Hi. The regional plant-health services are putting out a joint tender for spraying drones, and I want us in it. They treat trial plots and small orchards, and put shading wash on glasshouse roofs, where a tractor can't go and a ladder is slow and risky. So: an electric multirotor with a tank, a pump and nozzles. Reckon on 100 a year. The lowest compliant bid wins, so build cost has to stay under 8,000 euros. We're a small metalworking shop with two assemblers, and I can find about 20,000 euros for tooling in all.

The payload rating is 7.5 kg, counting the spray gear and 5 litres of liquid. Take-off has to stay under 25 kg, and it must fly 10 minutes from a full tank. They want an even band at least 1.4 m wide, with the 5 litres out in under two minutes. It sprays straight down on plots and square on to roofs pitched up to 30 degrees; setting that on the ground is fine. Their stores hold standard flat-fan tips, ISO 8169, under G3/8 cap nuts, so it must take those. If one motor quits, it still has to come down under control.

It'll land at up to 1 m/s, work in its own drift and get hosed down afterwards. Batteries are changed in the field without tools. One person packs it with one hand tool at most. With whatever comes off taken off, the main part has to go in their van rack, a bay 1.4 m long, 0.9 m deep and 0.65 m high. Small loose pieces travel on the shelf above. Crews do their own repairs, so a damaged piece should come off without taking the rest apart.

# The design

**What the brief turns into**

- Mass: I budget 15 kg dry, plus 5 kg of liquid. Adding up the pieces gives nearer 16.1 kg dry, an estimate to be weighed, so I size for 21.1 kg, or 207 N.
- Touchdown: if the soles and skids give 10 mm, the peak is v²/s = 1/0.010 = 100 m/s², about 10 g. That is 2.1 kN, or 530 N a leg.
- Spray: 5 litres in under two minutes needs more than 2.5 L/min.

**Decisions**

1. **Eight rotors on four arms.** Four single rotors are cheaper, but losing one loses the aircraft. Eight separate 559 mm discs with 40 mm gaps need a ring 2.1 m across the blades. Stacked in pairs they span about 1.7 m, corner to corner. Each rotor gives 49 N at full thrust, 392 N in all, 1.9 times the weight. With one dead, its arm and the opposite one give 49 N each and the other two about 55 N each, which still carries 207 N.

2. **Direct drive at 44.4 V.** Hover takes about 0.7 N·m a rotor at 20 kg (estimate), against 1.0 N·m rated and 1.6 N·m peak. A reducer would add mass and wear for nothing. Two 22.2 V, 16 Ah packs in series hold 710 Wh. Hover takes 2,450 W at 20 kg, so about 2,660 W at 21.1 kg; 80% of the charge lasts 12.8 minutes.

3. **Aluminium airframe.** Carbon laminate is lighter, but we would have to buy it in, and the price aim rules it out. Three 2 mm 6061-T6 plates make the body. The upper two lie 34 mm apart with the arm sockets screwed between them, so the sockets are the webs of a stiff box. The batteries lie in the 88 mm storey below.

4. **Arms that pull out.** With the arms on, the aircraft is about 950 mm deep over boom and pods, too much for the 900 mm bay. Folding hinges would put the bending through a pin, and a broken arm would still be bolted on. Instead an octagonal tube, 30 mm across flats, slides 73 mm into a keyed socket. One collar screw draws the socket shut, a sprung latch is the second lock, and a plug with a floating receptacle joins power and signals. Thrust bends the tube by 98 N × 0.275 m = 27 N·m at the socket's mouth. Over about 930 mm³ that is 29 MPa, low against 6063-T6's fatigue strength of about 70 MPa.

5. **Pods in identical halves.** Two milled halves clamp each arm, each with a motor outside and its controller on the inner face, which carries the heat away. One part serves eight places.

6. **Tank under the belly.** It hangs on the centre line, so the trim shifts little as it empties. It is rotomoulded polyethylene: a blow mould costs too much for 100 a year. Its shoulders lie on two rails, and two foam-covered rails hold it down. The sump falls to a well with a cock and then a strainer, so the screen can be cleaned with the tank full. The filler reaches out behind the body, where a can can be tipped.

7. **A boom ahead, under the front rotors.** Four nozzles at 400 mm pitch give a 1.6 m band. Each lies 204 to 216 mm from a rotor's axis, inside the 279 mm blade radius, so the wash drives the drops down. Nozzles under the pods would stand 812 mm apart, twice the pitch. The boom turns 35 degrees on a bolt, and a wing nut in an arc slot clamps it on friction linings. It weighs under 1 kg at 0.34 m, so it needs under 3.4 N·m; the clamp should hold about 17 N·m, to be tested. A motor would add cost to a setting made on the ground.

8. **Pump matched to the tips.** Four size 02 tips pass 4 × 0.75 = 3 L/min at 2.7 bar. With 0.7 bar for the anti-drip valves and about 0.5 bar in the line, the pump works at 3.9 bar, under its 4.8 bar switch.

9. **Skids tied across.** Without ties, 530 N acting 119 mm out from the leg socket's mouth puts 63 N·m into a 20 × 1 mm leg of 270 mm³: 234 MPa, too near 6061-T6's yield of about 276 MPa. Two cross tubes between the skids take that spread. They don't help the skids' own bending: each foot pushes up 186 mm beyond a leg, so 530 N puts 99 N·m into a 20 × 1.5 mm skid of 375 mm³: 263 MPa, again too near yield. A 2.5 mm wall gives 537 mm³ and 184 MPa. Rubber soles 18 mm thick keep the tees 15.5 mm off the ground.

10. **Batteries through the tail.** The packs slide on polyester facings between two guides. The door has two quarter-turn studs and presses the packs against a padded stop.

**Making, at 100 a year**

- Plates, cheeks and hangers: laser-cut; guides and stop also bent.
- Arm sockets, tubes and sleeves: sawn from 6063-T6 extrusions, then broached or milled to size.
- Pods, collars, leg sockets and clamps: milled 6061-T6, with pieces repeated wherever possible.
- Covers, door and landing-gear tees: sintered PA12, which needs no moulds.
- Canopy: thermoformed ASA. It and the tank are the only pieces we make that need moulds; the arm sections need extrusion dies.
- Bought: motors, controllers, propellers, packs, autopilot, radio, pump, cock, strainer, tips, compression tees, connectors.

**Cables and hoses**

- Each arm has a 60 A fuse against 2 × 25 A at peak; each controller has its own 35 A fuse.
- Spare lead lies coiled in the arm tube, so a pod can be opened.
- The pressure hose hangs in a loop that pays out as the boom lifts. A quick coupling with a shut-off in each half frees the boom.

**Assembly and service**

1. Leg sockets, pillars, pylon and battery bay go on the belly plate.
2. Arm sockets go on the centre plate; set it on the pillars and wire the boards.
3. Close with the top plate, which already carries the autopilot; fit covers, sealant and canopy.
4. Hang the cradle, tank and pump; fit the landing gear, boom and hoses; test for leaks.
5. Push in the bench-built arms and pin on their latches, then slide in the batteries. Propellers go on last, after the motor directions are checked and both battery plugs pulled.

In the field an arm comes off with one hex key. On the landing gear, the feet and cross tubes come off first; wing screws then release each skid with its two legs.

**Check against the brief**

- Payload 7.5 kg with 5 litres: to be weighed. Thrust is enough, but the liquid leaves 2.5 kg for the spray gear, which comes close to that. The tank holds about 5.7 litres to the brim, so it needs a mark at 5, where crews must stop.
- Take-off under 25 kg: met at an estimated 21.1 kg. Aluminium costs about 1.1 kg over my own budget.
- 10 minutes: 12.8 calculated; to be tested.
- Band 1.4 m: 1.6 m by pitch, but one pass thins out beyond the outer tips, 1.2 m apart; evenness to be tested, and the pitch widened if it falls short.
- Tank out in two minutes: 5/3 = 1.7 minutes at the pump's rated flow; to be tested at 3.9 bar.
- Down, and square to 30 degrees: met, 0 to 35.
- ISO 8169 tips under G3/8 caps: met; their 14.8 mm flanges pass the thread's 14.95 mm bore.
- One motor out: enough thrust on paper; control to be tested.
- 1 m/s touchdown: missed as drawn, and to be tested. The skids come too near their yield and need a 2.5 mm wall; they then spring less, so the drop must also show the travel. I assume 10 mm of travel, and the aircraft's weight adds about 1 mm. Soles of 13 mm would leave the bolt heads under the cross tubes' tees only 9.3 mm off the ground; those of 18 mm lift them to 14.3 mm, which leaves 3.3 mm. With the boom raised, 10 g can slip its clamp (up to 34 N·m against 17), but not far: 1 kg at 1 m/s carries 0.5 J, and 0.5 / (17 − 3.4) = 0.04 rad, about 2 degrees. A bounce can double that, so crews must check the boom's angle before each take-off.
- Drift and washing: to be tested. The motors are ordered with rubber-sealed bearings, since plain shields would let the water in. The vents of the pump's motor and of the pods do so too: that motor and the controllers' plugs must be ordered sealed.
- Batteries without tools: met; the door's studs and the plugs work by hand.
- Packing with one tool: met, a 3 mm hex key for the four collar screws. One person then lifts under 14 kg dry.
- Rack bay: met with the arms off, 1,270 × about 790 × 570 mm.
- Crew repairs: met for arms, boom and body covers; missed for a single leg, which is bonded to its skid, and for an arm socket, held by its dowels until the top plate is lifted; these must be made to draw out. Non-setting butyl seals the covers, where polyurethane would bond them in; with the canopy lifted off, each comes away by its own screws. Each leg must sit in bolted clamps that open to the same side at both ends; how their bolts find room beside a 20 mm tube, in a leg socket only 30 mm wide, has still to be worked out.
- 8,000 euros and 20,000 of tooling: not costed. Aluminium, repeated pieces and sintered covers serve both. Two assemblers for 100 a year: not timed; the prototype must show the hours.

Other trade-offs: the pump runs at one speed, so flying speed sets the dose. The tips stand only 30 mm off the ground with the boom down, and touchdown takes about 11. Rough ground can strike them, so longer legs must lift them; the rack bay has 80 mm to spare. Raised, the boom passes about 70 mm under the lower rotors. Pulling a battery plug cuts everything. A short before the branch fuses could start a fire, so each pack has its own 250 A fuse inside, above the 8 × 25 = 200 A peak. It is rated for 70 V, because it may have to break both full packs, 12 × 4.2 = 50.4 V.

The model below still lacks the leg clamps, the thicker skids, the longer legs, the draw-out dowels, the tank's mark, and the sealed pump motor and controller plugs. Next:

1. Have the pack maker confirm, before any flight, that the fuses can break the packs' short-circuit current; release waits for this.
2. Work out and draw the leg clamps, longer legs and dowels, draw the skids with a 2.5 mm wall and the tank's mark, then drop and hose a prototype; release waits for these too.
3. Meanwhile, get quotes for the bid, with the fused packs and all the sealed parts in them, and for the moulds and dies.

design.py (build123d, millimetres) builds the pieces and their assembly, and ends with product, the parts list, where each made piece names the folder of its shop programs. Its other words: bodies: what moves as one, the first standing still; joins: how the copies of a body hold; joints: a tree, each at 0 in the pose drawn; after: joints that move first; holds_by: the pair that keeps a setting, or hand, or load; stops: copies that meet at the end of a range; springs: their two ends; cables: drawn only; order: each copy with the way it comes from, and how far; show: about six seconds of the product at work; comes_out: pulls right out; carries: the load of its use; yearly: how many are made in a year; spec: the ratings, loads, sizes and flows of such a product; drives: what moves each axis; tools: tool points with their payload; balances: it walks, flies, swims or balances. Part 1 of 5:

FILE: design.py
"""Coaxial eight-rotor spray drone with belly tank and four-nozzle boom."""
import functools
import math

from build123d import *


# ---------------------------------------------------------------- sizes
CLEAR = {2.5: 2.9, 3: 3.4, 4: 4.5, 5: 5.5}  # clearance holes, ISO 273
CORE = {3: 2.5, 4: 3.3}  # tapping drills
PILOT = 2.3  # for 2.9 tapping screws in nylon
STANDOFF_HOLE = {3: 4.2, 4: 7.1}
CLINCH_HOLE = 5.4
GRIP = 0.09  # interference of plastic plugs and push-fit ends
LEAD_IN = 0.5  # at the mouth of each bore that takes a tube or spigot
GLUE_PLAY = 0.1  # of an insert in the wall that it is bonded through
CUSHION_T, CUSHION_FITTED, CUSHION_GRIP = 3, 2, 0.2  # foam sleeves: their wall, free and pressed, and their stretch on what they cover
CORNERS = [(-1, -1), (1, -1), (1, 1), (-1, 1)]  # front left, front right, rear right, rear left
SIDES = (-1, 1)

PLATE = 2
ARM_Z, BELLY_Z = 474, 365
FACETS = [(66, 150), (96, 138), (130, 102)]  # a quarter of the plan
BODY_X, BODY_Y = FACETS[2][0], FACETS[0][1]
COVER_WALL, COVER_GAP, COVER_PLAY = 2, 0.3, 0.6  # the gap is to the centre plate; sealant fills the play round each cover
LAP, LAP_T = 6, 1.8  # the side covers reach behind the nose and the tail
HATCH, HATCH_R, HATCH_SILL, HATCH_LAND, HATCH_Y = (172, 80), 4, 2.5, 6.5, 153  # the opening in the tail and the flat collar round it
DOOR_T, DOOR_PLAY, DOOR_RIM, DOOR_GRIP, DOOR_RIB_YS, DOOR_EAR = 3, 0.6, (2, 15), (184, 16, 4), (-7, 7), (44, 7)
DOOR_STAND, DOOR_GASKET_W, DOOR_GASKET_T, DOOR_GASKET_FREE = 5, 6, 2.7, 4  # the door stands so far off the collar, and its land presses the foam
EAR_X, EAR_D, EAR_T, LANYARD_X, LANYARD_HOLE, LANYARD_EYE = 104, 18, 8, 16, 2.5, 2.8
FASTENER_D, FASTENER_STUD, FASTENER_PIN, RECEPTACLE_D, FASTENER_FLANGE = 10, 5, (2, 8), 11, (14, 2)  # the door's quarter-turn studs
LUG_WIDTH, LUG_HEIGHT, LUG_INSET = 9, 10, 9
END_LUG_X, SIDE_LUG_Y, TAIL_LUG = 40, 35, (95, 122)
PORT_ALONG = 17  # fittings on the corner facets, from the seam
SOCKET_PORT_Z, SOCKET_PORT_D = 389, 12.2
ANTENNA_Z, ANTENNA_PORT_D = 437, 6.5  # SMA bulkhead
CAMERA_Z, CAMERA_PITCH, CAMERA_BACK, CAMERA_D = 427, 34, 10, 14
CAMERA_BOSS_D, CAMERA_CORD, CAMERA_GLAND = 21, 2, (17.1, 2.8)  # an O-ring on the camera's barrel seals its port
PILLAR_D, PILLAR_X, PILLAR_THREAD = 8, 113, 13
KEEL_YS = (-85, 0, 85)  # pillars between the packs, which carry the pylon
GROMMET_AT, GROMMET_HOLE = (90, 98), 14
CANOPY_WALL, CANOPY_DRAFT, CANOPY_RISE, CANOPY_EDGE_R = 2, 5, 58, 4
SEAT_THINNING = 0.9  # the sheet draws thinner over the seat of the cap
CAP_GASKET_T, CAP_GASKET_FREE = 0.85, 1
RIM_GASKET_W, RIM_GASKET_T, RIM_GASKET_FREE = 5, 1, 1.5
CANOPY_LONG_R, CANOPY_CROSS_R = 420, 160
SPINE_W, SPINE_STEP, SPINE_DRAFT, SPINE_R = 136, 3, 20, 3.5  # the raised band along the dome; its width is that at the shoulders
CANOPY_POST, CANOPY_POST_H = (112, 88), 20
CANOPY_SHOULDER = CANOPY_POST_H - PLATE + CANOPY_WALL
CAP_Y, CAP_SEAT, CAP_D, CAP_NECK_D, CAP_NECK_H, CAP_LID_H, CAP_BOLT_R, CAP_LEAD_D = -20, 59, 68, 44, 8, 9.5, 16, 12

# Arms: stations run along the arm from the centre line
ARM_ANGLE, ARM_START = 40, 70
ARM_FLATS, ARM_CORNER, ARM_WALL = 30, 7, 1.2
ARM_STOCK, ARM_RELIEF = 0.5, 0.2  # the extrusion is so much proud on its four flats, which are milled where it fits, and shy on its slants
SLEEVE_GROW, SLEEVE_PLAY, SOCKET_PLAY = 2, 0.15, 0.1  # glue gap of the sleeve; play of the broached socket
SOCKET_SIZE = ARM_FLATS + 2 * SLEEVE_GROW
SOCKET_S, BAND_S, TUBE_S, SEAM_S, SLEEVE_END_S, TUBE_END_S, MOTOR_S = 50, 157, 182, 255, 325, 488, 530
SOCKET_L, SLEEVE_L, TUBE_L = SEAM_S - SOCKET_S, SLEEVE_END_S - SEAM_S, TUBE_END_S - TUBE_S
SOCKET_BOLTS = [(x, y) for x in (8, 25, 42) for y in (-13.5, 13.5)]  # their grip takes the shear between socket and plates
SOCKET_THREAD, SOCKET_STOCK, SOCKET_MOUTH = 10, 0.3, 1
SOCKET_DOWELS = [(16.5, -13.5), (33.5, 13.5)]  # they only locate: the first in a reamed hole, the second in a slot
DOWEL_D, DOWEL_L, DOWEL_SEAT, DOWEL_PLAY, DOWEL_SLOT = 3, 6, 4.5, 0.02, (5, 3.2)
BAND_L, BAND_SIZE, BAND_SCREW = 23, 37.4, 12
SNOUT_X = BAND_S + BAND_L - 3 - SOCKET_S  # where the square socket turns octagonal
SLIT_L, SLIT_W = 40, 3.2
CARRIER_L, GASKET_T, GASKET_FREE = 20, 2.7, 4
NOSE_L, NOSE_TAPER = 5, 2  # the plug's carrier stands out of the tube and finds the socket's mouth
FACE_S = TUBE_S - NOSE_L
CARRIER_S = FACE_S - GASKET_T - CARRIER_L
PLUG_W, PLUG_H, PLUG_REACH, PLUG_WALL, PLUG_LEAD_IN = 23, 12, 8, 1.5, 1
FLOAT, TAB, TAB_X = 1, (3, 10, 3), 5  # the receptacle floats so far each way, on its two tabs
CODE_AT, CODE_D, CODE_L, CODE_SEAT = (4.5, 9.7), 3, 20, 7  # the pin that lets only an arm of the right hand home
COLLAR_L, COLLAR_GROW, COLLAR_BOLT_Z, COLLAR_LUG, COLLAR_KEY_Y = 16, 5, -24.5, 8, 20.5
COLLAR_S = SEAM_S - COLLAR_L / 2
LATCH_Z, LATCH_W, LATCH_T, LATCH_PIN, LATCH_HOOK, LATCH_SPRING_X, LATCH_OPEN = 23.5, 8, 5, 3, 33, -18, 7
LATCH_DROOP = 1  # with the arm out, its heel rests on the collar at this angle
CATCH_W, CATCH_DEPTH, CATCH_PLAY, CATCH_RAKE = 8, 1.7, 0.5, 14  # raked so that a pull on the arm runs through the latch's pin
CATCH_X, CATCH_Z, CATCH_FLOOR = LATCH_HOOK - COLLAR_L / 2 - CATCH_PLAY, SOCKET_SIZE / 2 - CATCH_DEPTH, 0.8
PIN_GRIP = 0.03
SPRING_D, SPRING_WIRE, SPRING_FREE, SPRING_SEAT_D, SPRING_SEAT = 5, 0.5, 10, 5.4, 0.8
SPRING_L = LATCH_Z - SOCKET_SIZE / 2 + SPRING_SEAT
SPRING_X = COLLAR_S + LATCH_SPRING_X - SOCKET_S
BEVEL_MILL_R, BEVEL_PAST = 10, 0.4

# Motor pods, about the motor axis
POD_R, POD_H, POD_WALL, POD_GAP, POD_NOSE, POD_NOSE_WALL = 41, 19, 2.5, 0.2, 40, 6
POD_FLOOR = ARM_FLATS / 2
NECK_X, NECK_BEVEL_X, FLANGE_Y, FLANGE_H = -84, -54, 24.5, 7
NECK_BOLT_XS, NECK_BOLT_Y, CROSS_BOLT_X, CORE_THREAD = (-78, -52), 20.5, -68, 8.5
VENT_XS, VENT_W, VENT_H, VENT_Z = (-16, -8, 0, 8, 16), 3.4, 8, 8
CORE_D, CORE_L = 6, ARM_FLATS - ARM_WALL - 0.1
LEAD_SLOT_X, LEAD_SLOT = 28, (18, 8)  # the motor's plug passes it
LAMP_NOTCH = (6, 2.5)
ESC_X, ESC_BOLT_Y, ESC_PAD, ESC_SIZE = -5, 31, 0.5, (34, 50, 10.5)
POWER_PLUG, PHASE_PLUG, ESC_SOCKET_Z, ESC_SOCKET_DEPTH = (16, 6, 8), (12, 5.5, 7), 4, 6
COIL_SS, COIL_R, COIL_TURNS = (228, 436), 10.6, 3  # the spare length of an arm's leads lies coiled in its tube
BEZEL_D, BEZEL_T, BEZEL_BOLT_R, LENS_D, LENS_RIM_D, LENS_RIM, LENS_H, LENS_ROOM = 33, 4.5, 13, 16, 19, 2, 9, (14, 2.5)
LAMP_BOARD_D, LAMP_BOARD_T, LAMP_PAD = 18.8, 1, 0.75

# Motors and propellers
MOTOR_D, MOTOR_H, MOTOR_BASE_D, MOTOR_SLOTS, MOTOR_POLES = 87, 27, 64, 36, 42
MOTOR_BOLTS = [(18 * math.cos(a), 18 * math.sin(a)) for a in map(math.radians, (45, 135, 225, 315))]  # 4 x M4 on 36
STACK_Z, STACK_H, STACK_R, TOOTH_W = 10, 8, (27, 39.3), 2.2
BEARING, BEARING_ZS = (12, 21, 5), (3, 15)
PROP_D, PROP_PITCH, HUB_D, HUB_T, HUB_BORE = 559, 183, 27, 8, 10
HUB_BOLTS = [(10, 0), (0, 10), (-10, 0), (0, -10)]  # 4 x M3 on 20
ADAPTER_T, PROP_PLATE_T, MOTOR_PILOT = 4, 2.5, (6, 2)
BLADE = [(12.5, 11, 4.6, 0), (24, 19, 4.6, 0), (45, 32, 4.6, 0), (75, 47, 4.2, 0), (110, 52, 3.8, 0), (150, 47, 3.2, 0.3),
         (200, 37, 2.5, 0.8), (245, 27, 1.8, 1.5), (270, 18, 1.4, 2.2), (PROP_D / 2, 7, 1, 3)]  # radius, chord, thickness, rise
BLADE_ANGLES = [-25, -21, 40, 24, 10, -20, -10, 48]
SPINS = [1, -1, -1, 1, 1, -1, -1, 1]  # 1 is anticlockwise from above

# Electrics
PACK, PACK_PAD, KEEL_CUSHION_L = (78, 195, 68), 3, 60
STRAP, STRAP_T, STRAP_Z, PACK_LEAD_ZS = (64, 22, 20), 1.5, 40, (21, 12)  # on a pack's rear face: its pull strap, and where plus and minus leave
FLOOR_FACING_T, GUIDE_FACING_T = 0.5, 1  # the packs slide on polyester sheet, not on the foam
PACK_X = PILLAR_D / 2 + CUSHION_FITTED + PACK[0] / 2  # foam on the keel pillars keeps the packs off them
END_PAD, END_PAD_FITTED, END_PAD_H, PUSHER, PUSHER_AT = 10, 7, 14, (18, 30), (70, -20)  # the foam takes up the scatter of the packs' length
GUIDE_L, GUIDE_FOOT, GUIDE_LIP, GUIDE_BOLT, GUIDE_WINDOW, GUIDE_WINDOW_PITCH = 140, 18, 30, (9.5, 42), (32, 38), 42
GUIDE_PAD, GUIDE_PAD_FITTED, GUIDE_PAD_AT = (10, 120), 2.2, 12  # and these that of their width and height
FLOOR_PAD = (PACK[0] - 4, PACK[1] - 10)
GUIDE_GAP = GUIDE_PAD_FITTED + GUIDE_FACING_T
GUIDE_X, GUIDE_H = PACK_X + PACK[0] / 2 + GUIDE_GAP, PACK_PAD + FLOOR_FACING_T + PACK[2] + GUIDE_GAP
STOP_W, STOP_H, STOP_FOOT, STOP_T, STOP_R, STOP_BOLT = 140, 26, 22, 1.5, 1.5, (55, 14)
STOP_Y = -PACK[1] / 2 - END_PAD_FITTED
INLET_X, INLET_Y, INLET, INLET_BOLT, INLET_POLE = 18, 130, (32, 15, 20), 12, 5
BOARD_POST = 8
PDB_SIZE, PDB_T, PDB_BOLT = (110, 96), 2, (49, 18)
TERMINALS = [(-17, 6), (0, 37)]  # minus, plus
TERMINAL, TERMINAL_PITCH, TERMINAL_PIN, TERMINAL_HOLE = (10, 10, 7), 2.54, 1.13, 1.5  # square pins, whose corners bite into the plating
LUG_T, LUG_D, LUG_REACH, LUG_PALM, BOOT_WALL = 2, 8.5, 22, 11, 1.5
XT60_AT, XT60, XT60_PITCH, XT60_HOLE, XT60_BODY, XT60_NOSE = (32, 39), (15.5, 8), 7.2, 2.7, (2, 9), 7.5
PDB_AUX, PDB_SENSE = (50, 0), (0, -42)
VH_PITCH = 3.96
CONVERTER_X, CONVERTER_SIZE, CONVERTER_T, CONVERTER_BOLT = 88, (52, 84), 1.6, (21, 37)
CONVERTER_IN, CONVERTER_PUMP, CONVERTER_LOGIC = (-20, 0), (0, -36), (0, 37)
TRAY_SIZE, DAMPER_AT, DAMPER_H, DAMPER_NECK, TAPE_T = (76, 96), (30, 40), 8, 6, 1
AUTOPILOT, RADIO, RADIO_X = (44, 84, 20), (34, 60, 14), -88
PILOT_SOCKET, PILOT_SOCKET_Z, PILOT_PITCH, PILOT_SIDE_YS = (9, 4, 3), 7, 12, (25, 10)

# Landing gear
GEAR_D, GEAR_WALL, SKID_WALL, SKID_X, SKID_L = 20, 1, 1.5, 240, 556
FOOT_D, FOOT_L, FOOT_GRIP, FOOT_WALL, FOOT_SOLE = 30, 42, 28, 3, 18
SKID_Z = GEAR_D / 2 + FOOT_SOLE  # the soles and the skids' spring give 11 mm; the bolt heads under the tees stand 14.3 mm off the ground
LEG_Y, LEG_LEAN, CROSS_Y = 85, 21.8, 220
LEG_REACH = (BELLY_Z - SKID_Z) / math.cos(math.radians(LEG_LEAN))
LEG_TOP_X = SKID_X - (BELLY_Z - SKID_Z) * math.tan(math.radians(LEG_LEAN))
TEE_D, TEE_L, TEE_BRANCH, TEE_STOP, TEE_PLAY = 25, 42, 42, 13, 0.4
SKID_CORE_L = 17.5
LEG_BOSS, LEG_BOSS_L, LEG_SEAT, LEG_PIN, LEG_FLANGE_T, LEG_BOLT_Y, LEG_FLANGE_X = (25, 30), 42, 9, 30, 5, 20, (-25, 18)
LEG_INNER_BOLT, LEG_BORE = -19, GEAR_D + 0.2
LEG_L, CROSS_L = round(LEG_REACH - LEG_SEAT - TEE_STOP, 1), 2 * (SKID_X - TEE_STOP)

# Tank and cradle
PYLON, PYLON_WALL, PYLON_YS, SLEEVE_BORE = 40, 1.5, (-180, 105), 5.1
CRADLE_T, PAYLOAD_T = 3, 5
PAYLOAD_WINDOW = (60, 190)
CRADLE_Z = BELLY_Z - PYLON - PAYLOAD_T
TANK_W, TANK_L, TANK_TOP, TANK_SHOULDER, TANK_FLOOR, TANK_WALL, TANK_R, TANK_TOP_R = 220, 236, 289, 187, 141, 3, (14, 12), 24
SUMP_SIDE, SUMP_FRONT, SUMP_REAR, SUMP_R = [(26, -46), (68, -21), (71, 20)], (-50, -98), 98, 7
SUMP_WELL_Y, SUMP_RISE = -14, 16  # behind its well the sump's floor rises to the rear
FILLER_AT, SPOUT_W, SPOUT_TOP, SPOUT_ROOT, SPOUT_SLOPE, SPOUT_R = (-28, 182), 64, 273, 210, 22, 6  # the spout reaches out behind the body, under open sky
FILLER_D, FILLER_PITCH, FILLER_H, FILLER_BORE, FILLER_HOLE, CAP_SKIRT = 45, 4, 26, 34, 40, 20  # the neck of a DIN 45 canister
BREATHER_AT, BREATHER_D, BREATHER_H, BREATHER_HOLE, BREATHER_NIPPLE = (-42, -60), 41, 26, 20, (28, 23)
OUTLET_Y, OUTLET_D, OUTLET_L, OUTLET_HOLE, OUTLET_BORE, OUTLET_THREAD = -31, 25, 16, 16, 8, 9  # in the floor of the well
COCK_FLATS, COCK_ENDS, COCK_BALL, COCK_STEM, COCK_HUB, COCK_STOP, COCK_SHUT = 20, (11, 17), 13, 5, (15, 3), 30, 90  # its ends are so far above and below the ball
STRAINER_D, STRAINER_L, DRAIN_L = 24, 18, 12
HOSE_D, HOSE_BORE, HOLD_OFFSET, HOLD_W = 10, 6.5, 21, 10  # braided polyurethane hose 6.5 x 10
BARB_D, BARB_BORE, BARB_L = 7, 5, 16
HOSE_END_D = 10.4  # where it is stretched over a barb
RAIL_X, RAIL_D, RAIL_WALL, RAIL_SEAT = 78, 16, 1, 16.2
CUSHION_L = 200  # foam on the upper rails takes up the moulding's scatter
LOW_RAIL_Z, HIGH_RAIL_Z = TANK_SHOULDER - RAIL_D / 2, TANK_TOP + CUSHION_FITTED + RAIL_D / 2
HANGER_Y, HANGER_W, HANGER_END_W, HANGER_BOLT_X, HANGER_LOW_Z, HANGER_HIGH_Z = 120, 17, 22, 5.5, 192, 313
BLOCK_T, SADDLE_W, SADDLE_H, RAIL_CAP_H, RAIL_BOLT_X, CLAMP_GAP, STUD_L, STUD_DEPTH = 14, 35, 18, 11, 13, 0.3, 25, 8
BLOCK_Y = HANGER_Y + CRADLE_T + BLOCK_T / 2
RAIL_END = BLOCK_Y + BLOCK_T / 2
PUMP_X, PUMP_Z, PUMP_AXIS, PUMP_FEET, MOUNT_D, MOUNT_H = 49, 183, 34, [(x, z) for x in (-34, 34) for z in (22, 72)], 12, 12
PUMP_Y = RAIL_END + PLATE + MOUNT_H + PUMP_AXIS
PUMP_PORT, PUMP_ELBOW, PUMP_TOP = 38, 8, 96

# Boom: u runs along it from the pivot, v square to it
PIVOT_Y, PIVOT_Z, BOOM_PITCH, BOOM_LIFT = -140, BELLY_Z - PYLON / 2, 31, 35
LOCK_R, LOCK_ANGLE, LINING_T = 26, 12, 1
DISC, DISC_FITTED = (12, 5.2, 0.6), 0.75  # disc springs of 0.95 free height, two under each nut
BOOM_D, BOOM_WALL, BOOM_V, BOOM_US, HOLD_U = 25, 1, -21, (68, 399), 250
ROOT_CLAMP_US, HEAD_CLAMP_US, CLAMP_T, CLAMP_BOLT, CLAMP_H = (75, 110, 145), (374, 390), 10, 15.3, 39
CLAMP_SEAT = 15  # where the head of a clamp's bolt bears, from the split
CHEEK_X = PYLON / 2 + LINING_T
BAR_U, BAR_V, BAR_D, INNER_BAR_WALL, OUTER_BAR_WALL, BAR_SEAT, NOZZLE_PITCH = 415, -40, 12, 2, 1, 8, 400
MANIFOLD_D, MANIFOLD_BOLT_R, MANIFOLD_FLAT, GLAND = 29, 11, 13, (14.4, 2.4)
MANIFOLD_BOLTS = [(MANIFOLD_BOLT_R * math.cos(a), MANIFOLD_BOLT_R * math.sin(a)) for a in map(math.radians, (45, 135, 225, 315))]
BAR_HUB_D, BAR_HUB_T, BAR_SCREW_L, COUPLING_L = 31, 10, 16, 20
HOLDER_L, HOLDER_STOP, HOLDER_DROP, HOLDER_THREAD = 64, 12, 24, 11
G38, G14, G18 = (16.66, 1.337), (13.16, 1.337), (9.73, 0.907)  # ISO 228 pipe threads: diameter, pitch
NOZZLE_D, NOZZLE_FLATS, NOZZLE_L, NOZZLE_SPIGOT, NOZZLE_END, VALVE, VALVE_PLAY = 24, 22, 20, 11, 31, (10, 26), 0.5
NOZZLE_GASKET, NOZZLE_GASKET_FITTED, NOZZLE_COLLAR, RELIEF_W = (18, 13.2, 1.5), 1.2, 1, 2.5  # the flat ring for G1/4 lies on the body's shoulder, round a collar
TIP_FLANGE, TIP_D, TIP_L, NOZZLE_CAP = (14.8, 1.5), 12, 9.5, (21, 17)  # strainer and tip have the flange for a G3/8 cap, ISO 8169

# Levels that follow
DECK_Z = ARM_Z - SOCKET_SIZE / 2  # top of the centre plate
ROOF_Z = ARM_Z + SOCKET_SIZE / 2  # underside of the top plate
FLOOR_Z = BELLY_Z + PLATE
PACK_Z, DOOR_Z = FLOOR_Z + PACK_PAD + FLOOR_FACING_T, FLOOR_Z + HATCH_SILL + HATCH[1] / 2
PILLAR_L, COVER_H = DECK_Z - PLATE - FLOOR_Z, ROOF_Z - FLOOR_Z
BOARD_Z = DECK_Z - PLATE + BOARD_POST
TRAY_Z = ROOF_Z + PLATE + DAMPER_H
SEAT_Z = ROOF_Z + PLATE + CAP_SEAT
CAP_Z = SEAT_Z + CAP_GASKET_T

BASE = (Align.CENTER, Align.CENTER, Align.MIN)
HANG = (Align.CENTER, Align.CENTER, Align.MAX)
AHEAD = (Align.MIN, Align.CENTER, Align.CENTER)
CUT = Mode.SUBTRACT
UP, DOWN, OUT, BACK = (0, 0, 1), (0, 0, -1), (1, 0, 0), (-1, 0, 0)


# ---------------------------------------------------------------- places
def quad(x, y):
    return [(sx * x, sy * y) for sx, sy in CORNERS]


def polar(r, angle):
    return r * math.cos(math.radians(angle)), r * math.sin(math.radians(angle))


def facing(origin, z_dir, x_dir=None):
    return Location(Plane(origin, x_dir=x_dir, z_dir=z_dir))


def point(place, x=0, y=0, z=0):
    return [round(v, 3) for v in (place * Pos(x, y, z)).position]


def way(place, x, y, z):
    return [round(v, 5) for v in (place * Pos(x, y, z)).position - place.position]


def facet_port(side, z):
    """On a corner facet of the right cover, Z outward and X up; side -1 is the front."""
    a, b = Vector(*FACETS[1]), Vector(*FACETS[2])
    along = (b - a).normalized()
    at = a + along * PORT_ALONG
    return facing((at.X, side * at.Y, z), (-along.Y, side * along.X, 0), (0, 0, 1))


WORLD, FLIP, TURN = Pos(), Rot(180, 0, 0), Rot(0, 0, 180)
ALONG_X, ALONG_Y = Rot(0, 90, 0), Rot(-90, 0, 0)  # they turn a piece's Z that way
HEADINGS = [180 + ARM_ANGLE, -ARM_ANGLE, ARM_ANGLE, 180 - ARM_ANGLE]
ARMS = [Location((0, sy * ARM_START, ARM_Z), (0, 0, heading)) for (_, sy), heading in zip(CORNERS, HEADINGS)]
PODS = [arm * Pos(MOTOR_S, 0, 0) for arm in ARMS]
HALVES = [pod * side for pod in PODS for side in (WORLD, FLIP)]
MOTORS = [half * Pos(0, 0, POD_H) for half in HALVES]
ROTORS = [motor * Rot(0, 0, (BLADE_ANGLES[i] - HEADINGS[i // 2]) * (-1) ** i) for i, motor in enumerate(MOTORS)]
PROPS = [Location(point(rotor, z=MOTOR_H + ADAPTER_T + HUB_T / 2), (0, 0, angle)) for rotor, angle in zip(ROTORS, BLADE_ANGLES)]
LAMPS = [pod * facing((POD_NOSE, 0, 0), (1, 0, 0), (0, 0, 1)) for pod in PODS]
ESCS = [half * Pos(ESC_X, 0, POD_FLOOR - ESC_PAD) * FLIP for half in HALVES]
POWER_SOCKET, PHASE_SOCKET = [facing((s * ESC_SIZE[0] / 2, 0, ESC_SOCKET_Z), (s, 0, 0), (0, 1, 0)) for s in SIDES]  # on a controller, Z outward
CATCH = Pos(CATCH_X, 0, CATCH_Z) * Rot(0, CATCH_RAKE, 0)  # on the sleeve
CODES = [arm * Rot(90 - 90 * spin, 0, 0) for arm, spin in zip(ARMS, SPINS[::2])]  # turned over where the upper rotor runs clockwise
LATCHES = [arm * Pos(COLLAR_S, 0, LATCH_Z) for arm in ARMS]
LEG_TOPS = [Location((sx * LEG_TOP_X, sy * LEG_Y, BELLY_Z), (0, 0, 90 - 90 * sx)) for sx, sy in CORNERS]
LEGS = [top * Rot(0, 180 - LEG_LEAN, 0) for top in LEG_TOPS]  # Z runs down the leg
LEG_TEES = [leg * Pos(0, 0, LEG_REACH) * FLIP for leg in LEGS]
CROSS_TEES = [facing((sx * SKID_X, sy * CROSS_Y, SKID_Z), (-sx, 0, 0), (0, 0, 1)) for sx, sy in CORNERS]
HANGERS = [facing((sx * RAIL_X, sy * HANGER_Y, 0), (0, sy, 0), (-sy, 0, 0)) for sx, sy in CORNERS]  # Y up, Z away from the tank
PUMP = Pos(PUMP_X, PUMP_Y, PUMP_Z)
OUTLET = Pos(0, OUTLET_Y, TANK_FLOOR)
COCK = OUTLET * facing((0, 0, -OUTLET_L - COCK_ENDS[0]), (0, -1, 0), UP)  # about its ball: X up, Z along the stem
STRAINER = OUTLET * Pos(0, 0, -OUTLET_L - sum(COCK_ENDS))
PUMP_WALL = facing((0, RAIL_END, 0), (0, 1, 0), (-1, 0, 0))
BOOM = Pos(0, PIVOT_Y, PIVOT_Z) * facing((0, 0, 0), (-1, 0, 0), (0, -1, 0)) * Rot(0, 0, -BOOM_PITCH)  # X is u, Y is v, Z to the left
LOCK = BOOM * Pos(*polar(LOCK_R, LOCK_ANGLE))
HEAD = BOOM * Pos(BAR_U, BAR_V)
MANIFOLD = HEAD * Rot(0, 0, BOOM_PITCH)
BAR = Pos(*point(MANIFOLD))
HOLDERS = [BAR * Pos(side * k * NOZZLE_PITCH, 0, 0) * Rot(0, 0, 90 - 90 * side) for side in SIDES for k in (0.5, 1.5)]
NOZZLES = [holder * Pos(0, 0, -HOLDER_DROP - NOZZLE_GASKET_FITTED) for holder in HOLDERS]
DOORWAY = facing((0, HATCH_Y, DOOR_Z), (0, 1, 0), BACK)  # the face of the tail's collar: Y up, Z outward
EARS = [(s * EAR_X, 0) for s in SIDES]
PAYLOAD_PORT, BUTTON_PORT = facet_port(-1, SOCKET_PORT_Z), TURN * facet_port(-1, SOCKET_PORT_Z)
ANTENNA_PORTS = [TURN * facet_port(1, ANTENNA_Z), facet_port(1, ANTENNA_Z)]

SOCKET_HOLES = [tuple(point(arm, SOCKET_S + x, y)[:2]) for arm in ARMS for x, y in SOCKET_BOLTS]
DECK_DOWELS = [[tuple(point(arm, SOCKET_S + x, y)[:2]) for x, y in SOCKET_DOWELS] for arm in ARMS]  # a pair under each socket
ROOF_DOWELS = [DECK_DOWELS[0][0], DECK_DOWELS[2][0]]  # one pair for the whole top plate, on two opposite sockets
INNER_PILLARS, OUTER_PILLARS = quad(PILLAR_X, LEG_Y - LEG_BOLT_Y), quad(PILLAR_X, LEG_Y + LEG_BOLT_Y)
KEEL_PILLARS = [(0, y) for y in KEEL_YS]
NOSE_LUGS = [(s * END_LUG_X, LUG_INSET - BODY_Y) for s in SIDES]
BROW_LUGS, TAIL_LUGS = [(x, -y) for x, y in NOSE_LUGS], [(s * TAIL_LUG[0], TAIL_LUG[1]) for s in SIDES]
SIDE_LUGS = [(sx * (BODY_X - LUG_INSET), sy * SIDE_LUG_Y) for sx in SIDES for sy in SIDES]
COVER_FEET, COVER_PEGS = NOSE_LUGS + SIDE_LUGS + TAIL_LUGS, NOSE_LUGS + SIDE_LUGS + BROW_LUGS
BOARD_POSTS = quad(*PDB_BOLT) + [(CONVERTER_X + x, y) for x, y in quad(*CONVERTER_BOLT)]
GUIDE_BOLTS = quad(GUIDE_X + GUIDE_BOLT[0], GUIDE_BOLT[1])
STOP_BOLTS = [(s * STOP_BOLT[0], STOP_Y - STOP_BOLT[1]) for s in SIDES]
INLET_BOLTS = [(sx * INLET_X, INLET_Y + sy * INLET_BOLT) for sx in SIDES for sy in SIDES]
TERMINAL_PINS = [((i - 1.5) * TERMINAL_PITCH, (j - 1.5) * TERMINAL_PITCH) for i in range(4) for j in range(4)]
XT60S = [Location((sx * XT60_AT[0], sy * XT60_AT[1], 0), (0, 0, 90 - 90 * sy)) for sx, sy in CORNERS]  # on the board; Y is outward
XT60_PINS = [(s * XT60_PITCH / 2, 0) for s in SIDES]  # plus, minus
CAP_BOLTS = [polar(CAP_BOLT_R, a) for a in (90, 210, 330)]


# ---------------------------------------------------------------- outlines that pieces share
def octagon(grow=0, slant=None):
    """The arm tube's outline, grown on every side, or on its flats and its slants apart."""
    h = ARM_FLATS / 2 + grow
    c = ARM_FLATS - ARM_CORNER + (grow if slant is None else slant) * math.sqrt(2) - h
    return [(h, -c), (h, c), (c, h), (-c, h), (-h, c), (-h, -c), (-c, -h), (c, -h)]


def tube_bore(play=0):
    return octagon(-ARM_WALL - play, -ARM_WALL - ARM_RELIEF - play)


def plan(inset=0):
    """The body's faceted plan."""
    right = [(x, -y) for x, y in FACETS] + FACETS[::-1]
    with BuildSketch(mode=Mode.PRIVATE) as outline:
        Polygon(*right, *[(-x, -y) for x, y in right], align=None)
        if inset:
            offset(amount=-inset, kind=Kind.INTERSECTION)
    return outline.sketch


def belted(discs):
    """The outline that a belt makes round discs (x, y, r), given anticlockwise."""
    spans = []
    for (x0, y0, r0), (x1, y1, r1) in zip(discs, discs[1:] + discs[:1]):
        normal = math.degrees(math.atan2(y1 - y0, x1 - x0) - math.acos((r0 - r1) / math.hypot(x1 - x0, y1 - y0)))
        spans.append((normal, Vector(x0, y0) + polar(r0, normal), Vector(x1, y1) + polar(r1, normal)))
    edges = []
    for (x, y, r), (before, _, start), (after, end, ahead) in zip(discs, spans[-1:] + spans, spans):
        edges += [Edge.make_three_point_arc(start, Vector(x, y) + polar(r, before + (after - before) % 360 / 2), end), Edge.make_line(end, ahead)]
    return Face(Wire(edges))


def turned(outline):
    """A body of revolution about Z from its half section (r, z)."""
    return Solid.revolve(Face(Wire.make_polygon([(r, 0, z) for r, z in outline])), 360, Axis.Z)


def dowel_slot(first, second):
    """The place of the second dowel's slot, which points at the first."""
    return Pos(*second) * Rot(0, 0, math.degrees(math.atan2(second[1] - first[1], second[0] - first[0])))


def hatch(grow=0):
    """The opening for the packs, grown on every side."""
    with BuildSketch(mode=Mode.PRIVATE) as outline:
        RectangleRounded(HATCH[0] + 2 * grow, HATCH[1] + 2 * grow, HATCH_R + grow)
    return outline.sketch


def bevel_line():
    """Where the chamfer mill's tip runs to turn the square section into the sleeve's octagon."""
    y, z = octagon(SLEEVE_GROW)[1]
    return y + BEVEL_PAST, z - BEVEL_PAST


def bevel_sweep(x_open, x_end, side):
    """What the chamfer mill takes off one upper edge, with its run-out."""
    y, z = bevel_line()
    r = BEVEL_MILL_R
    vee = Face(Wire.make_polygon([(x_open, side * y + dy, z + dz) for dy, dz in ((0, 0), (r, r), (-r, r))]))
    return Solid.extrude(vee, (x_end - x_open, 0, 0)) + Solid.make_cone(0, r, r, Plane((x_end, side * y, z), x_dir=(x_open - x_end, 0, 0), z_dir=(0, 0, 1)))


def barb(z):
    """The outline of a hose tail that rises from z."""
    r = BARB_D / 2
    return [(r, z), (r, z + BARB_L - 5.5), (r + 0.5, z + BARB_L - 5.5), (r + 0.5, z + BARB_L - 5), (r - 0.4, z + BARB_L)]


def near(shapes, spots, reach=0.6):
    return [s for s in shapes if any((s.center() - Vector(*p)).length < reach for p in spots)]


def lead_in(d, size=LEAD_IN):
    """The cone that chamfers the mouth of a bore, which runs down from z = 0."""
    return turned([(0, 0), (d / 2 + size, 0), (d / 2 - 1, -size - 1), (0, -size - 1)])


def make_tube(d, wall, length):
    with BuildPart() as tube:
        with BuildSketch():
            Circle(d / 2)
            Circle(d / 2 - wall, mode=CUT)
        extrude(amount=length)
    return tube.part


def make_cushion(d, length):
    """A foam sleeve over a tube or post of that diameter."""
    return make_tube(d + 2 * CUSHION_T, CUSHION_T + CUSHION_GRIP, length)


def make_pad(width, length, thickness):
    with BuildPart() as pad:
        with BuildSketch():
            RectangleRounded(width, length, 3)
        extrude(amount=thickness)
    return pad.part


# ---------------------------------------------------------------- body
def make_top_plate():
    with BuildPart() as plate:
        with BuildSketch():
            add(plan())
            for spots, d in ((SOCKET_HOLES, CLEAR[3]), (INNER_PILLARS, CLEAR[4]), (ROOF_DOWELS[:1], DOWEL_D + DOWEL_PLAY),
                             (COVER_PEGS, STANDOFF_HOLE[3]), (quad(*CANOPY_POST), STANDOFF_HOLE[4]), (quad(*DAMPER_AT), DAMPER_NECK)):
                with Locations(*spots):
                    Circle(d / 2, mode=CUT)
            with Locations(dowel_slot(*ROOF_DOWELS)):
                SlotOverall(*DOWEL_SLOT, mode=CUT)
            # windows for the leads and for lightness
            RectangleRounded(40, 70, 10, mode=CUT)
            with Locations((0, -72), (0, 72)):
                RectangleRounded(76, 40, 10, mode=CUT)
            with Locations((-79, 0), (79, 0)):  # a driver reaches every screw of both boards through these
                RectangleRounded(68, 104, 10, mode=CUT)
        extrude(amount=PLATE)
    return plate.part


def make_centre_plate():
    with BuildPart() as plate:
        with BuildSketch():
            add(plan(COVER_WALL + COVER_GAP))
            for spots, d in ((SOCKET_HOLES + INLET_BOLTS, CLEAR[3]), (INNER_PILLARS + OUTER_PILLARS + KEEL_PILLARS, CLEAR[4]),
                             ([first for first, _ in DECK_DOWELS], DOWEL_D + DOWEL_PLAY), (BOARD_POSTS, STANDOFF_HOLE[3]), (quad(*GROMMET_AT), GROMMET_HOLE)):
                with Locations(*spots):
                    Circle(d / 2, mode=CUT)
            with Locations(*[dowel_slot(*pair) for pair in DECK_DOWELS]):
                SlotOverall(*DOWEL_SLOT, mode=CUT)
            with Locations(*[(s * INLET_X, INLET_Y) for s in SIDES]):
                RectangleRounded(INLET[0] + 0.4, INLET[1] + 0.4, 1, mode=CUT)
            # windows for lightness and for the boards' pins
            with Locations((-25, 0), (25, 0)):
                RectangleRounded(30, 124, 10, mode=CUT)
            with Locations((CONVERTER_X, 0)):
                RectangleRounded(40, 56, 10, mode=CUT)
            with Locations(*quad(76, 60)):
                RectangleRounded(44, 26, 8, mode=CUT)
        extrude(amount=PLATE)
    return plate.part


def make_belly_plate():
    with BuildPart() as plate:
        with BuildSketch():
            add(plan())
            screws = INNER_PILLARS + OUTER_PILLARS + KEEL_PILLARS + quad(LEG_TOP_X + LEG_INNER_BOLT, LEG_Y)
            for spots, d in ((COVER_FEET, CLEAR[3]), (screws, CLEAR[4]), (GUIDE_BOLTS + STOP_BOLTS, CLINCH_HOLE)):
                with Locations(*spots):
                    Circle(d / 2, mode=CUT)
            with Locations(*quad(48, 44)):  # closed by the battery pads
                RectangleRounded(44, 72, 10, mode=CUT)
        extrude(amount=PLATE)
    return plate.part


def make_post(d, length, size, thread_length):
    """Tapped at both ends."""
    with BuildPart() as post:
        Cylinder(d / 2, length, align=BASE)
        with Locations(WORLD, Pos(0, 0, length) * FLIP):
            Cylinder(size / 2, thread_length, align=BASE, mode=CUT)
            Cylinder(CORE[size] / 2, thread_length + 3, align=BASE, mode=CUT)
    return post.part


def make_pillar():
    return make_post(PILLAR_D, PILLAR_L, 4, PILLAR_THREAD)


def make_deck_spacer():
    return make_tube(PILLAR_D, (PILLAR_D - CLEAR[4]) / 2, SOCKET_SIZE)


def socket_prints(play):
    """Where the arms' sockets pass the covers; z = 0 is the top of the belly plate."""
    with BuildPart(mode=Mode.PRIVATE) as prints:
        with Locations(*[Pos(0, 0, -FLOOR_Z) * arm * Pos(SOCKET_S, 0, 0) for arm in ARMS]):
            Box(SOCKET_L, SOCKET_SIZE + 2 * play, SOCKET_SIZE + 2 * play, align=AHEAD)
    return prints.part


def cover_walls():
    """The walls of the four covers, with their play to the plates, the sockets and each other."""
    with BuildPart(mode=Mode.PRIVATE) as walls:
        extrude(Pos(0, 0, COVER_PLAY) * (plan() - plan(COVER_WALL)), amount=COVER_H - 2 * COVER_PLAY, dir=UP)
        with Locations(*[(s * (FACETS[1][0] - COVER_PLAY / 2), 0) for s in SIDES]):
            Box(COVER_PLAY, 2 * BODY_Y, COVER_H, align=BASE, mode=CUT)
        add(socket_prints(COVER_PLAY), mode=CUT)
    return walls.part.solids()


def cover_lug(hole, root, upper):
    """From its root in the wall. A lower lug stands on a bevelled foot and is screwed down; an upper one stays clear of the top plate and takes a peg."""
    z = COVER_H - COVER_PLAY - LUG_HEIGHT if upper else COVER_PLAY
    with BuildPart(mode=Mode.PRIVATE) as lug:
        extrude(Pos(0, 0, z) * belted([(*hole, LUG_WIDTH / 2), (*root, LUG_WIDTH / 2)]), amount=LUG_HEIGHT, dir=UP)
        chamfer(lug.faces().sort_by(Axis.Z)[-1].edges(), 1)
        extrude(plan(COVER_WALL / 2), amount=COVER_H, dir=UP, mode=Mode.INTERSECT)
        with Locations(hole):
            if not upper:
                Cone(LUG_WIDTH / 2 - 1.5, LUG_WIDTH / 2 - 0.2, COVER_PLAY, align=BASE)
            Cylinder((CLEAR[3] if upper else PILOT) / 2, COVER_H, align=BASE, mode=CUT)
    return lug.part


def make_nose_cover():
    with BuildPart() as cover:
        add(cover_walls().sort_by(Axis.Y)[0])
        extrude(Pos(0, 0, PILLAR_L - 2.4) * (plan(-1) - plan(0.6)), amount=1.2, dir=UP, mode=CUT)  # the seam below the brow
        with Locations(*[(0, COVER_WALL - BODY_Y + 2, z) for z in (30, PILLAR_L - 2)]):  # ribs
            Box(2 * FACETS[0][0] - 4, 5, 2)
        add([cover_lug((x, y), (x, -BODY_Y), upper) for x, y in NOSE_LUGS for upper in (False, True)])
        with Locations(facing((0, -BODY_Y, CAMERA_Z - FLOOR_Z), (0, -1, 0), (1, 0, 0))):
            Cone(12.5, 11.5, 3, align=BASE)
            Cylinder(CAMERA_BOSS_D / 2, CAMERA_BACK, align=HANG)
            Cylinder(CAMERA_D / 2 + 0.5, 2 * CAMERA_BACK, mode=CUT)
            with Locations(Pos(0, 0, -CAMERA_BACK) * FLIP):  # the camera's face closes the gland
                Cylinder(CAMERA_GLAND[0] / 2, CAMERA_GLAND[1], align=HANG, mode=CUT)
                add(lead_in(CAMERA_GLAND[0]), mode=CUT)
            with Locations(*[(s * CAMERA_PITCH / 2, 0, -1) for s in SIDES]):
                Cylinder(4, CAMERA_BACK - 1, align=HANG)
            with Locations(*[(s * CAMERA_PITCH / 2, 0, -1.6) for s in SIDES]):
                Cylinder(PILOT / 2, CAMERA_BACK, align=HANG, mode=CUT)
    return cover.part


def door_outline():
    with BuildSketch(mode=Mode.PRIVATE) as outline:
        add(hatch(HATCH_LAND))
        SlotOverall(2 * EAR_X + EAR_D, EAR_D)
        fillet(near(outline.vertices(), quad(HATCH[0] / 2 + HATCH_LAND, EAR_D / 2)), 2)
    return outline.sketch


def make_tail_cover():
    # Its collar gives the door's gasket one flat face, which reaches down over the belly plate's edge
    face = Pos(0, 0, -FLOOR_Z) * DOORWAY
    with BuildPart() as cover:
        extrude(face * hatch(HATCH_LAND), amount=HATCH_Y - FACETS[1][1], dir=(0, -1, 0))
        extrude(face * door_outline(), amount=EAR_T, dir=(0, -1, 0))
        with Locations(face * Pos(LANYARD_X, -HATCH[1] / 2 - HATCH_LAND, 0)):  # the lanyard's eye
            Cylinder(6, 2, align=HANG)
            with Locations((0, -LANYARD_EYE)):
                Cylinder(LANYARD_HOLE / 2, 2, align=HANG, mode=CUT)
        extrude(plan(COVER_WALL), amount=COVER_H, dir=UP, mode=CUT)
        extrude(Pos(0, 0, COVER_PLAY) * plan(-COVER_PLAY), amount=2 * HATCH_LAND, dir=DOWN, mode=CUT)
        add(cover_walls().sort_by(Axis.Y)[-1])
        add([cover_lug((x, y), (x, BODY_Y), True) for x, y in BROW_LUGS])
        add([cover_lug(hole, (s * (HATCH[0] + LUG_WIDTH) / 2 - s, FACETS[1][1]), False) for s, hole in zip(SIDES, TAIL_LUGS)])
        extrude(face * hatch(), amount=HATCH_Y - TAIL_LUG[1], dir=(0, -1, 0), mode=CUT)
        with Locations(*[face * Pos(*ear) for ear in EARS]):
            Cylinder(RECEPTACLE_D / 2, EAR_T, align=HANG, mode=CUT)
    return cover.part


def make_battery_door():
    # z = 0 is the face of the tail's collar. Its rim enters the opening, its pushers press the packs against their stop,
    # and its two bosses set how far its land squeezes the gasket; rim, ribs and fins keep it flat, and the fins are its grip
    (length, depth, thickness), (w, h), (wall, rim) = DOOR_GRIP, PUSHER, DOOR_RIM
    inside, outside, packs = DOOR_STAND, DOOR_STAND + DOOR_T, PACK[1] / 2 - HATCH_Y
    with BuildPart() as door:
        extrude(Pos(0, 0, inside) * (hatch(-DOOR_PLAY) - hatch(-DOOR_PLAY - wall)), amount=rim, dir=DOWN)
        chamfer(door.faces().sort_by(Axis.Z)[0].outer_wire().edges(), 1)
        extrude(Pos(0, 0, inside) * door_outline(), amount=DOOR_T, dir=UP)
        extrude(Pos(0, 0, inside) * (hatch(HATCH_LAND) - hatch(-DOOR_PLAY - wall)), amount=inside - DOOR_GASKET_T, dir=DOWN)
        with BuildSketch(Plane.XZ), Locations((0, outside + depth / 2)):
            Trapezoid(length, depth, 45)
        fin = extrude(amount=thickness / 2, both=True, mode=Mode.PRIVATE)
        with Locations(*[(0, y) for y in DOOR_RIB_YS]):
            add(fin)
            with Locations((0, 0, inside)):
                Box(HATCH[0] - 2 * DOOR_PLAY - wall, wall, rim, align=HANG)
        with BuildSketch(Plane.XY.offset(inside)), Locations(*[(s * (EAR_X + (EAR_D - DOOR_EAR[0]) / 2), 0) for s in SIDES]):
            SlotOverall(DOOR_EAR[0], EAR_D)
        extrude(amount=DOOR_EAR[1])
        with Locations(facing((-LANYARD_X, DOOR_RIB_YS[0], outside + depth / 2), (0, 1, 0))):
            Cylinder(LANYARD_HOLE / 2, thickness, mode=CUT)
        with Locations(*[(s * PUSHER_AT[0], PUSHER_AT[1], packs) for s in SIDES]):
            Box(w, h, 2, align=BASE)
            Box(w, 2, inside - packs, align=BASE)
            Box(2, h, inside - packs, align=BASE)
        with Locations(*EARS):
            Cylinder(EAR_D / 2 - 1, inside, align=BASE)
            Cylinder(FASTENER_D / 2, inside + DOOR_EAR[1], align=BASE, mode=CUT)
    return door.part


def make_door_gasket():
    # Closed-cell foam, stuck on the tail's collar
    with BuildPart() as gasket:
        extrude(hatch((HATCH_LAND + DOOR_GASKET_W) / 2) - hatch((HATCH_LAND - DOOR_GASKET_W) / 2), amount=DOOR_GASKET_FREE, dir=UP)
    return gasket.part


def make_cover_sealant():
    # Run into the play round the four covers once they are fixed
    with BuildPart() as sealant:
        extrude(plan() - plan(COVER_WALL), amount=COVER_H, dir=UP)
        add([*cover_walls(), socket_prints(0)], mode=CUT)
    return sealant.part


def make_side_cover():
    """The right one; turned about, it is the left."""
    down = Pos(0, 0, -FLOOR_Z)
    with BuildPart() as cover:
        add(cover_walls().sort_by(Axis.X)[-1])
        with Locations(*[(BODY_X - COVER_WALL - 2, 0, z) for z in (30, DECK_Z - PLATE - FLOOR_Z - 2)]):  # ribs
            Box(5, 2 * FACETS[2][1] - 6, 2)
        add([cover_lug((x, y), (BODY_X, y), upper) for x, y in SIDE_LUGS[2:] for upper in (False, True)])
        with Locations(down * PAYLOAD_PORT):
            Cylinder(SOCKET_PORT_D / 2, 8, mode=CUT)
        with Locations(down * ANTENNA_PORTS[1]):
            Cylinder(ANTENNA_PORT_D / 2, 8, mode=CUT)
        with Locations(*[(FACETS[1][0] + 1 - LAP / 2, s * (FACETS[1][1] - COVER_WALL - COVER_PLAY - LAP_T / 2), PILLAR_L - 1) for s in SIDES]):
            Box(LAP + 2, LAP_T, PILLAR_L - LUG_HEIGHT - 3, align=HANG)
    return cover.part


def dome(inset):
    """A barrel along Y, curved both ways, so far below the canopy's crown."""
    drop = CANOPY_LONG_R - math.sqrt((CANOPY_LONG_R - inset) ** 2 - (BODY_Y + 10) ** 2)
    axis = Axis((0, 0, CANOPY_RISE - CANOPY_CROSS_R), (0, 1, 0))
    with BuildPart(mode=Mode.PRIVATE) as barrel:
        with BuildSketch(Plane.YZ):
            with BuildLine():
                crown = ThreePointArc((-BODY_Y - 10, CANOPY_RISE - drop), (0, CANOPY_RISE - inset), (BODY_Y + 10, CANOPY_RISE - drop))
                Polyline(crown @ 1, (BODY_Y + 10, axis.position.Z), (-BODY_Y - 10, axis.position.Z), crown @ 0)
            make_face()
        revolve(axis=axis, revolution_arc=140)
    return barrel.part.rotate(axis, -70)

@functools.cache
def canopy_form(inset, skirt=0):
    """The canopy as a solid, inset from its outside: flat shoulders, a long dome with its raised band, and the seat of the cap."""
    lean, slope = math.tan(math.radians(CANOPY_DRAFT)), math.radians(SPINE_DRAFT)
    flank = [(SPINE_W / 2 - inset / math.cos(slope) - (z - CANOPY_SHOULDER) * math.tan(slope), z) for z in (-skirt - 10, CAP_SEAT + 5)]
    with BuildPart(mode=Mode.PRIVATE) as spine:
        with BuildSketch(Plane.XZ):
            Polygon(*flank, *[(-x, z) for x, z in flank[::-1]], align=None)
        extrude(amount=BODY_Y + 5, both=True)
        add(dome(inset), mode=Mode.INTERSECT)
        fillet([e for e in spine.edges() if e.center().Z > CANOPY_SHOULDER and e.bounding_box().size.Y > BODY_Y], SPINE_R - inset)
    with BuildPart(mode=Mode.PRIVATE) as form:
        add(dome(inset + SPINE_STEP))
        add(spine.part)
        with Locations((0, 0, CANOPY_SHOULDER - inset)):
            Box(2 * BODY_X + 20, 2 * BODY_Y + 10, 60, align=HANG)
        with BuildPart() as seat:
            with Locations((0, CAP_Y, CAP_SEAT - SEAT_THINNING * inset)):
                Cone(CAP_NECK_D / 2 + 10 - inset, CAP_NECK_D / 2 + 3 - 0.7 * inset, 20, align=HANG)
            fillet(seat.edges().sort_by(Axis.Z)[-1], 3.5 - inset)
        walls = Solid.make_loft([(Pos(0, 0, z) * plan(inset + z * lean)).wire() for z in (-skirt, CAP_SEAT + 5)], ruled=True)
        add(walls, mode=Mode.INTERSECT)
        sides = form.faces().filter_by(lambda f: f.bounding_box().min.Z < 1 - skirt < f.bounding_box().max.Z)
        fillet([e for e in sides.edges() if e.bounding_box().min.Z > 5], CANOPY_EDGE_R - inset)
    return form.part


def make_canopy():
    with BuildPart() as canopy:
        add(canopy_form(0))
        add(canopy_form(CANOPY_WALL, 2), mode=CUT)
        split(bisect_by=Plane.XY.offset(RIM_GASKET_T))
        with Locations(*quad(*CANOPY_POST)):
            Cylinder(CLEAR[4] / 2, CAP_SEAT, align=BASE, mode=CUT)
        with Locations((0, CAP_Y, CAP_SEAT)):
            Cylinder(CAP_LEAD_D / 2, 10, mode=CUT)
            with Locations(*CAP_BOLTS):
                Cylinder(CLEAR[3] / 2, 10, mode=CUT)
    return canopy.part


def make_rim_gasket():
    # Seals the canopy's rim to the top plate
    with BuildPart() as gasket:
        extrude(plan() - plan(RIM_GASKET_W), amount=RIM_GASKET_FREE, dir=UP)
    return gasket.part


def make_cap_gasket():
    # Keeps spray out of the canopy
    with BuildPart() as gasket:
        with BuildSketch():
            Circle(CAP_NECK_D / 2)
            Circle(CAP_LEAD_D / 2, mode=CUT)
            with Locations(*CAP_BOLTS):
                Circle(CLEAR[3] / 2, mode=CUT)
        extrude(amount=CAP_GASKET_FREE)
    return gasket.part


def make_cap_foot():
    r, rim = CAP_NECK_D / 2, CAP_D / 2
    with BuildPart() as foot:
        add(turned([(CAP_LEAD_D / 2, 0), (r, 0), (r, CAP_NECK_H - 3.5), (rim, CAP_NECK_H - 1.5), (rim, CAP_NECK_H), (rim - 2.25, CAP_NECK_H),
                    (rim - 2.25, CAP_NECK_H + 3), (rim - 3.6, CAP_NECK_H + 3), (rim - 3.6, CAP_NECK_H), (CAP_LEAD_D / 2, CAP_NECK_H)]))
        with Locations(*CAP_BOLTS):
            Cylinder(PILOT / 2, CAP_NECK_H, align=BASE, mode=CUT)
    return foot.part


def make_cap_lid():
    with BuildPart() as lid:
        Cylinder(CAP_D / 2, CAP_LID_H, align=BASE)
        fillet(lid.edges().sort_by(Axis.Z)[-1], 4)
        offset(amount=-2, openings=lid.faces().sort_by(Axis.Z)[0])
    return lid.part


def make_autopilot_tray():
    with BuildPart() as tray:
        with BuildSketch():
            RectangleRounded(*TRAY_SIZE, 8)
            with Locations(*quad(*DAMPER_AT)):
                Circle(DAMPER_NECK / 2, mode=CUT)
            RectangleRounded(24, 56, 8, mode=CUT)
        extrude(amount=PLATE)
    return tray.part


def make_battery_stop():
    """An angle on the belly plate; its face y = 0 carries the pad that the packs meet."""
    with BuildPart() as stop:
        with BuildSketch(Plane.YZ) as section:
            Polygon((-STOP_FOOT, 0), (0, 0), (0, STOP_H), (-STOP_T, STOP_H), (-STOP_T, STOP_T), (-STOP_FOOT, STOP_T), align=None)
            fillet(near(section.vertices(), [(0, 0)]), STOP_R + STOP_T)
            fillet(near(section.vertices(), [(-STOP_T, STOP_T)]), STOP_R)
        extrude(amount=STOP_W / 2, both=True)
        with Locations(*[(s * STOP_BOLT[0], -STOP_BOLT[1]) for s in SIDES]):
            Cylinder(CLEAR[4] / 2, 10, mode=CUT)
    return stop.part


def make_battery_guide():
    """A Z that holds a pack in from the side and from above as it slides in; x = 0 is the face towards the pack."""
    t, h = STOP_T, GUIDE_H
    with BuildPart() as guide:
        with BuildSketch(Plane.XZ) as section:
            Polygon((GUIDE_FOOT, 0), (GUIDE_FOOT, t), (t, t), (t, h + t), (-GUIDE_LIP, h + t), (-GUIDE_LIP, h), (0, h), (0, 0), align=None)
            fillet(near(section.vertices(), [(0, 0), (t, h + t)]), STOP_R + t)
            fillet(near(section.vertices(), [(t, t), (0, h)]), STOP_R)
        extrude(amount=GUIDE_L / 2, both=True)
        with Locations(*[(GUIDE_BOLT[0], s * GUIDE_BOLT[1]) for s in SIDES]):
            Cylinder(CLEAR[4] / 2, 10, mode=CUT)
        with BuildSketch(Plane.YZ), Locations((0, (h + t) / 2)), GridLocations(GUIDE_WINDOW_PITCH, 1, 3, 1):
            RectangleRounded(*GUIDE_WINDOW, 8)
        extrude(amount=t, mode=CUT)
    return guide.part


def make_stop_pad():
    return make_pad(STOP_W, END_PAD_H, END_PAD)


def make_guide_pad():
    return make_pad(*GUIDE_PAD, PACK_PAD)


def make_guide_facing():
    return make_pad(*GUIDE_PAD, GUIDE_FACING_T)


def make_battery_pad():
    return make_pad(*FLOOR_PAD, PACK_PAD)


def make_floor_facing():
    return make_pad(*FLOOR_PAD, FLOOR_FACING_T)


def make_board(size, thickness, bolt, *pin_holes):
    with BuildPart() as board:
        with BuildSketch():
            RectangleRounded(*size, 3)
            with Locations(*quad(*bolt)):
                Circle(1.6, mode=CUT)
            for spots, d in pin_holes:
                with Locations(*spots):
                    Circle(d / 2, mode=CUT)
        extrude(amount=thickness)
    return board.part


def make_distribution_board():
    pressed = [(x + dx, y + dy) for x, y in TERMINALS for dx, dy in TERMINAL_PINS]
    soldered = [tuple(point(place, *pin)[:2]) for place in XT60S for pin in XT60_PINS]
    return make_board(PDB_SIZE, PDB_T, PDB_BOLT, (pressed, TERMINAL_HOLE), (soldered, XT60_HOLE))


def make_converter_board():
    return make_board(CONVERTER_SIZE, CONVERTER_T, CONVERTER_BOLT)


# ---------------------------------------------------------------- arms
def make_arm_socket():
    """A square section with an octagonal bore, which keys the arm; its snout is bevelled and slit."""
    top = SOCKET_SIZE / 2
    with BuildPart() as socket:
        with BuildSketch(Plane.YZ):
            Rectangle(SOCKET_SIZE, SOCKET_SIZE)
            Polygon(*octagon(SOCKET_PLAY), align=None, mode=CUT)
        extrude(amount=SOCKET_L)
        chamfer(socket.faces().sort_by(Axis.X)[-1].inner_wires()[0].edges(), SOCKET_MOUTH)
        for face in (WORLD, FLIP):
            for side in SIDES:
                add(face * bevel_sweep(SOCKET_L + 1, SNOUT_X, side), mode=CUT)
            with Locations(*[face * Pos(x, y, top) for x, y in SOCKET_BOLTS]):
                Cylinder(1.5, SOCKET_THREAD, align=HANG, mode=CUT)
        with Locations(*[(x, y, -top) for x, y in SOCKET_DOWELS], (*SOCKET_DOWELS[0], top - DOWEL_SEAT)):
            Cylinder((DOWEL_D - PIN_GRIP) / 2, DOWEL_SEAT, align=BASE, mode=CUT)
        with Locations((BAND_S + BAND_SCREW - SOCKET_S, 0, 0)):
            Cylinder(CLEAR[3] / 2, SOCKET_SIZE, mode=CUT)
        with Locations(facing((COLLAR_S - SOCKET_S, 0, 0), (0, 1, 0))):  # takes the tip of the collar's key screw
            Cylinder(1.6, SOCKET_SIZE, align=BASE, mode=CUT)
        with Locations((SPRING_X, 0, top)):
            Cylinder(SPRING_SEAT_D / 2, SPRING_SEAT, align=HANG, mode=CUT)
        with BuildSketch(Plane.XY.offset(-top)), Locations((SOCKET_L, 0)):
            SlotOverall(2 * SLIT_L, SLIT_W)
        extrude(amount=4, mode=CUT)
    return socket.part


def make_socket_band():
    """The yellow collar; its screws hold the receptacle's carrier."""
    with BuildPart() as band:
        with BuildSketch(Plane.YZ):
            RectangleRounded(BAND_SIZE, BAND_SIZE, 2.5)
        extrude(amount=BAND_L)
        chamfer(band.faces().filter_by(Axis.X).edges(), 0.6)
        Box(BAND_L - 2, SOCKET_SIZE + 0.4, SOCKET_SIZE + 0.4, align=AHEAD, mode=CUT)
        with BuildSketch(Plane.YZ):
            Polygon(*octagon(SLEEVE_GROW + 0.2), align=None)
        extrude(amount=BAND_L, mode=CUT)
        chamfer(band.faces().sort_by(Axis.X)[0].inner_wires()[0].edges(), 0.3)
        with Locations((BAND_SCREW, 0, 0)):
            Cylinder(CLEAR[3] / 2, BAND_SIZE, mode=CUT)
    return band.part


def make_receptacle_carrier():
    # The upper half of a bung in which the receptacle floats, so that the socket alone carries the arm; turned over, it is the lower
    with BuildPart() as carrier:
        with BuildSketch(Plane.YZ):
            Polygon(*octagon(-0.1), align=None)
        extrude(amount=CARRIER_L)
        chamfer(carrier.faces().filter_by(Axis.X).edges(), 0.5)
        Box(CARRIER_L, PLUG_W + 2 * FLOAT, PLUG_H + 2 * FLOAT, align=AHEAD, mode=CUT)
        with Locations((TAB_X, 0, 0)):
            Box(TAB[0] + 0.4, TAB[1] + 2 * FLOAT, PLUG_H + 2 * (TAB[2] + FLOAT), mode=CUT)
        with Locations((BAND_S + BAND_SCREW - CARRIER_S, 0, 0)):
            Cylinder(PILOT / 2, SOCKET_SIZE, mode=CUT)
        with Locations(facing((CARRIER_L, *CODE_AT), OUT)):
            Cylinder((CODE_D + GLUE_PLAY) / 2, CODE_SEAT, align=HANG, mode=CUT)
        split(bisect_by=Plane.XY)
    return carrier.part
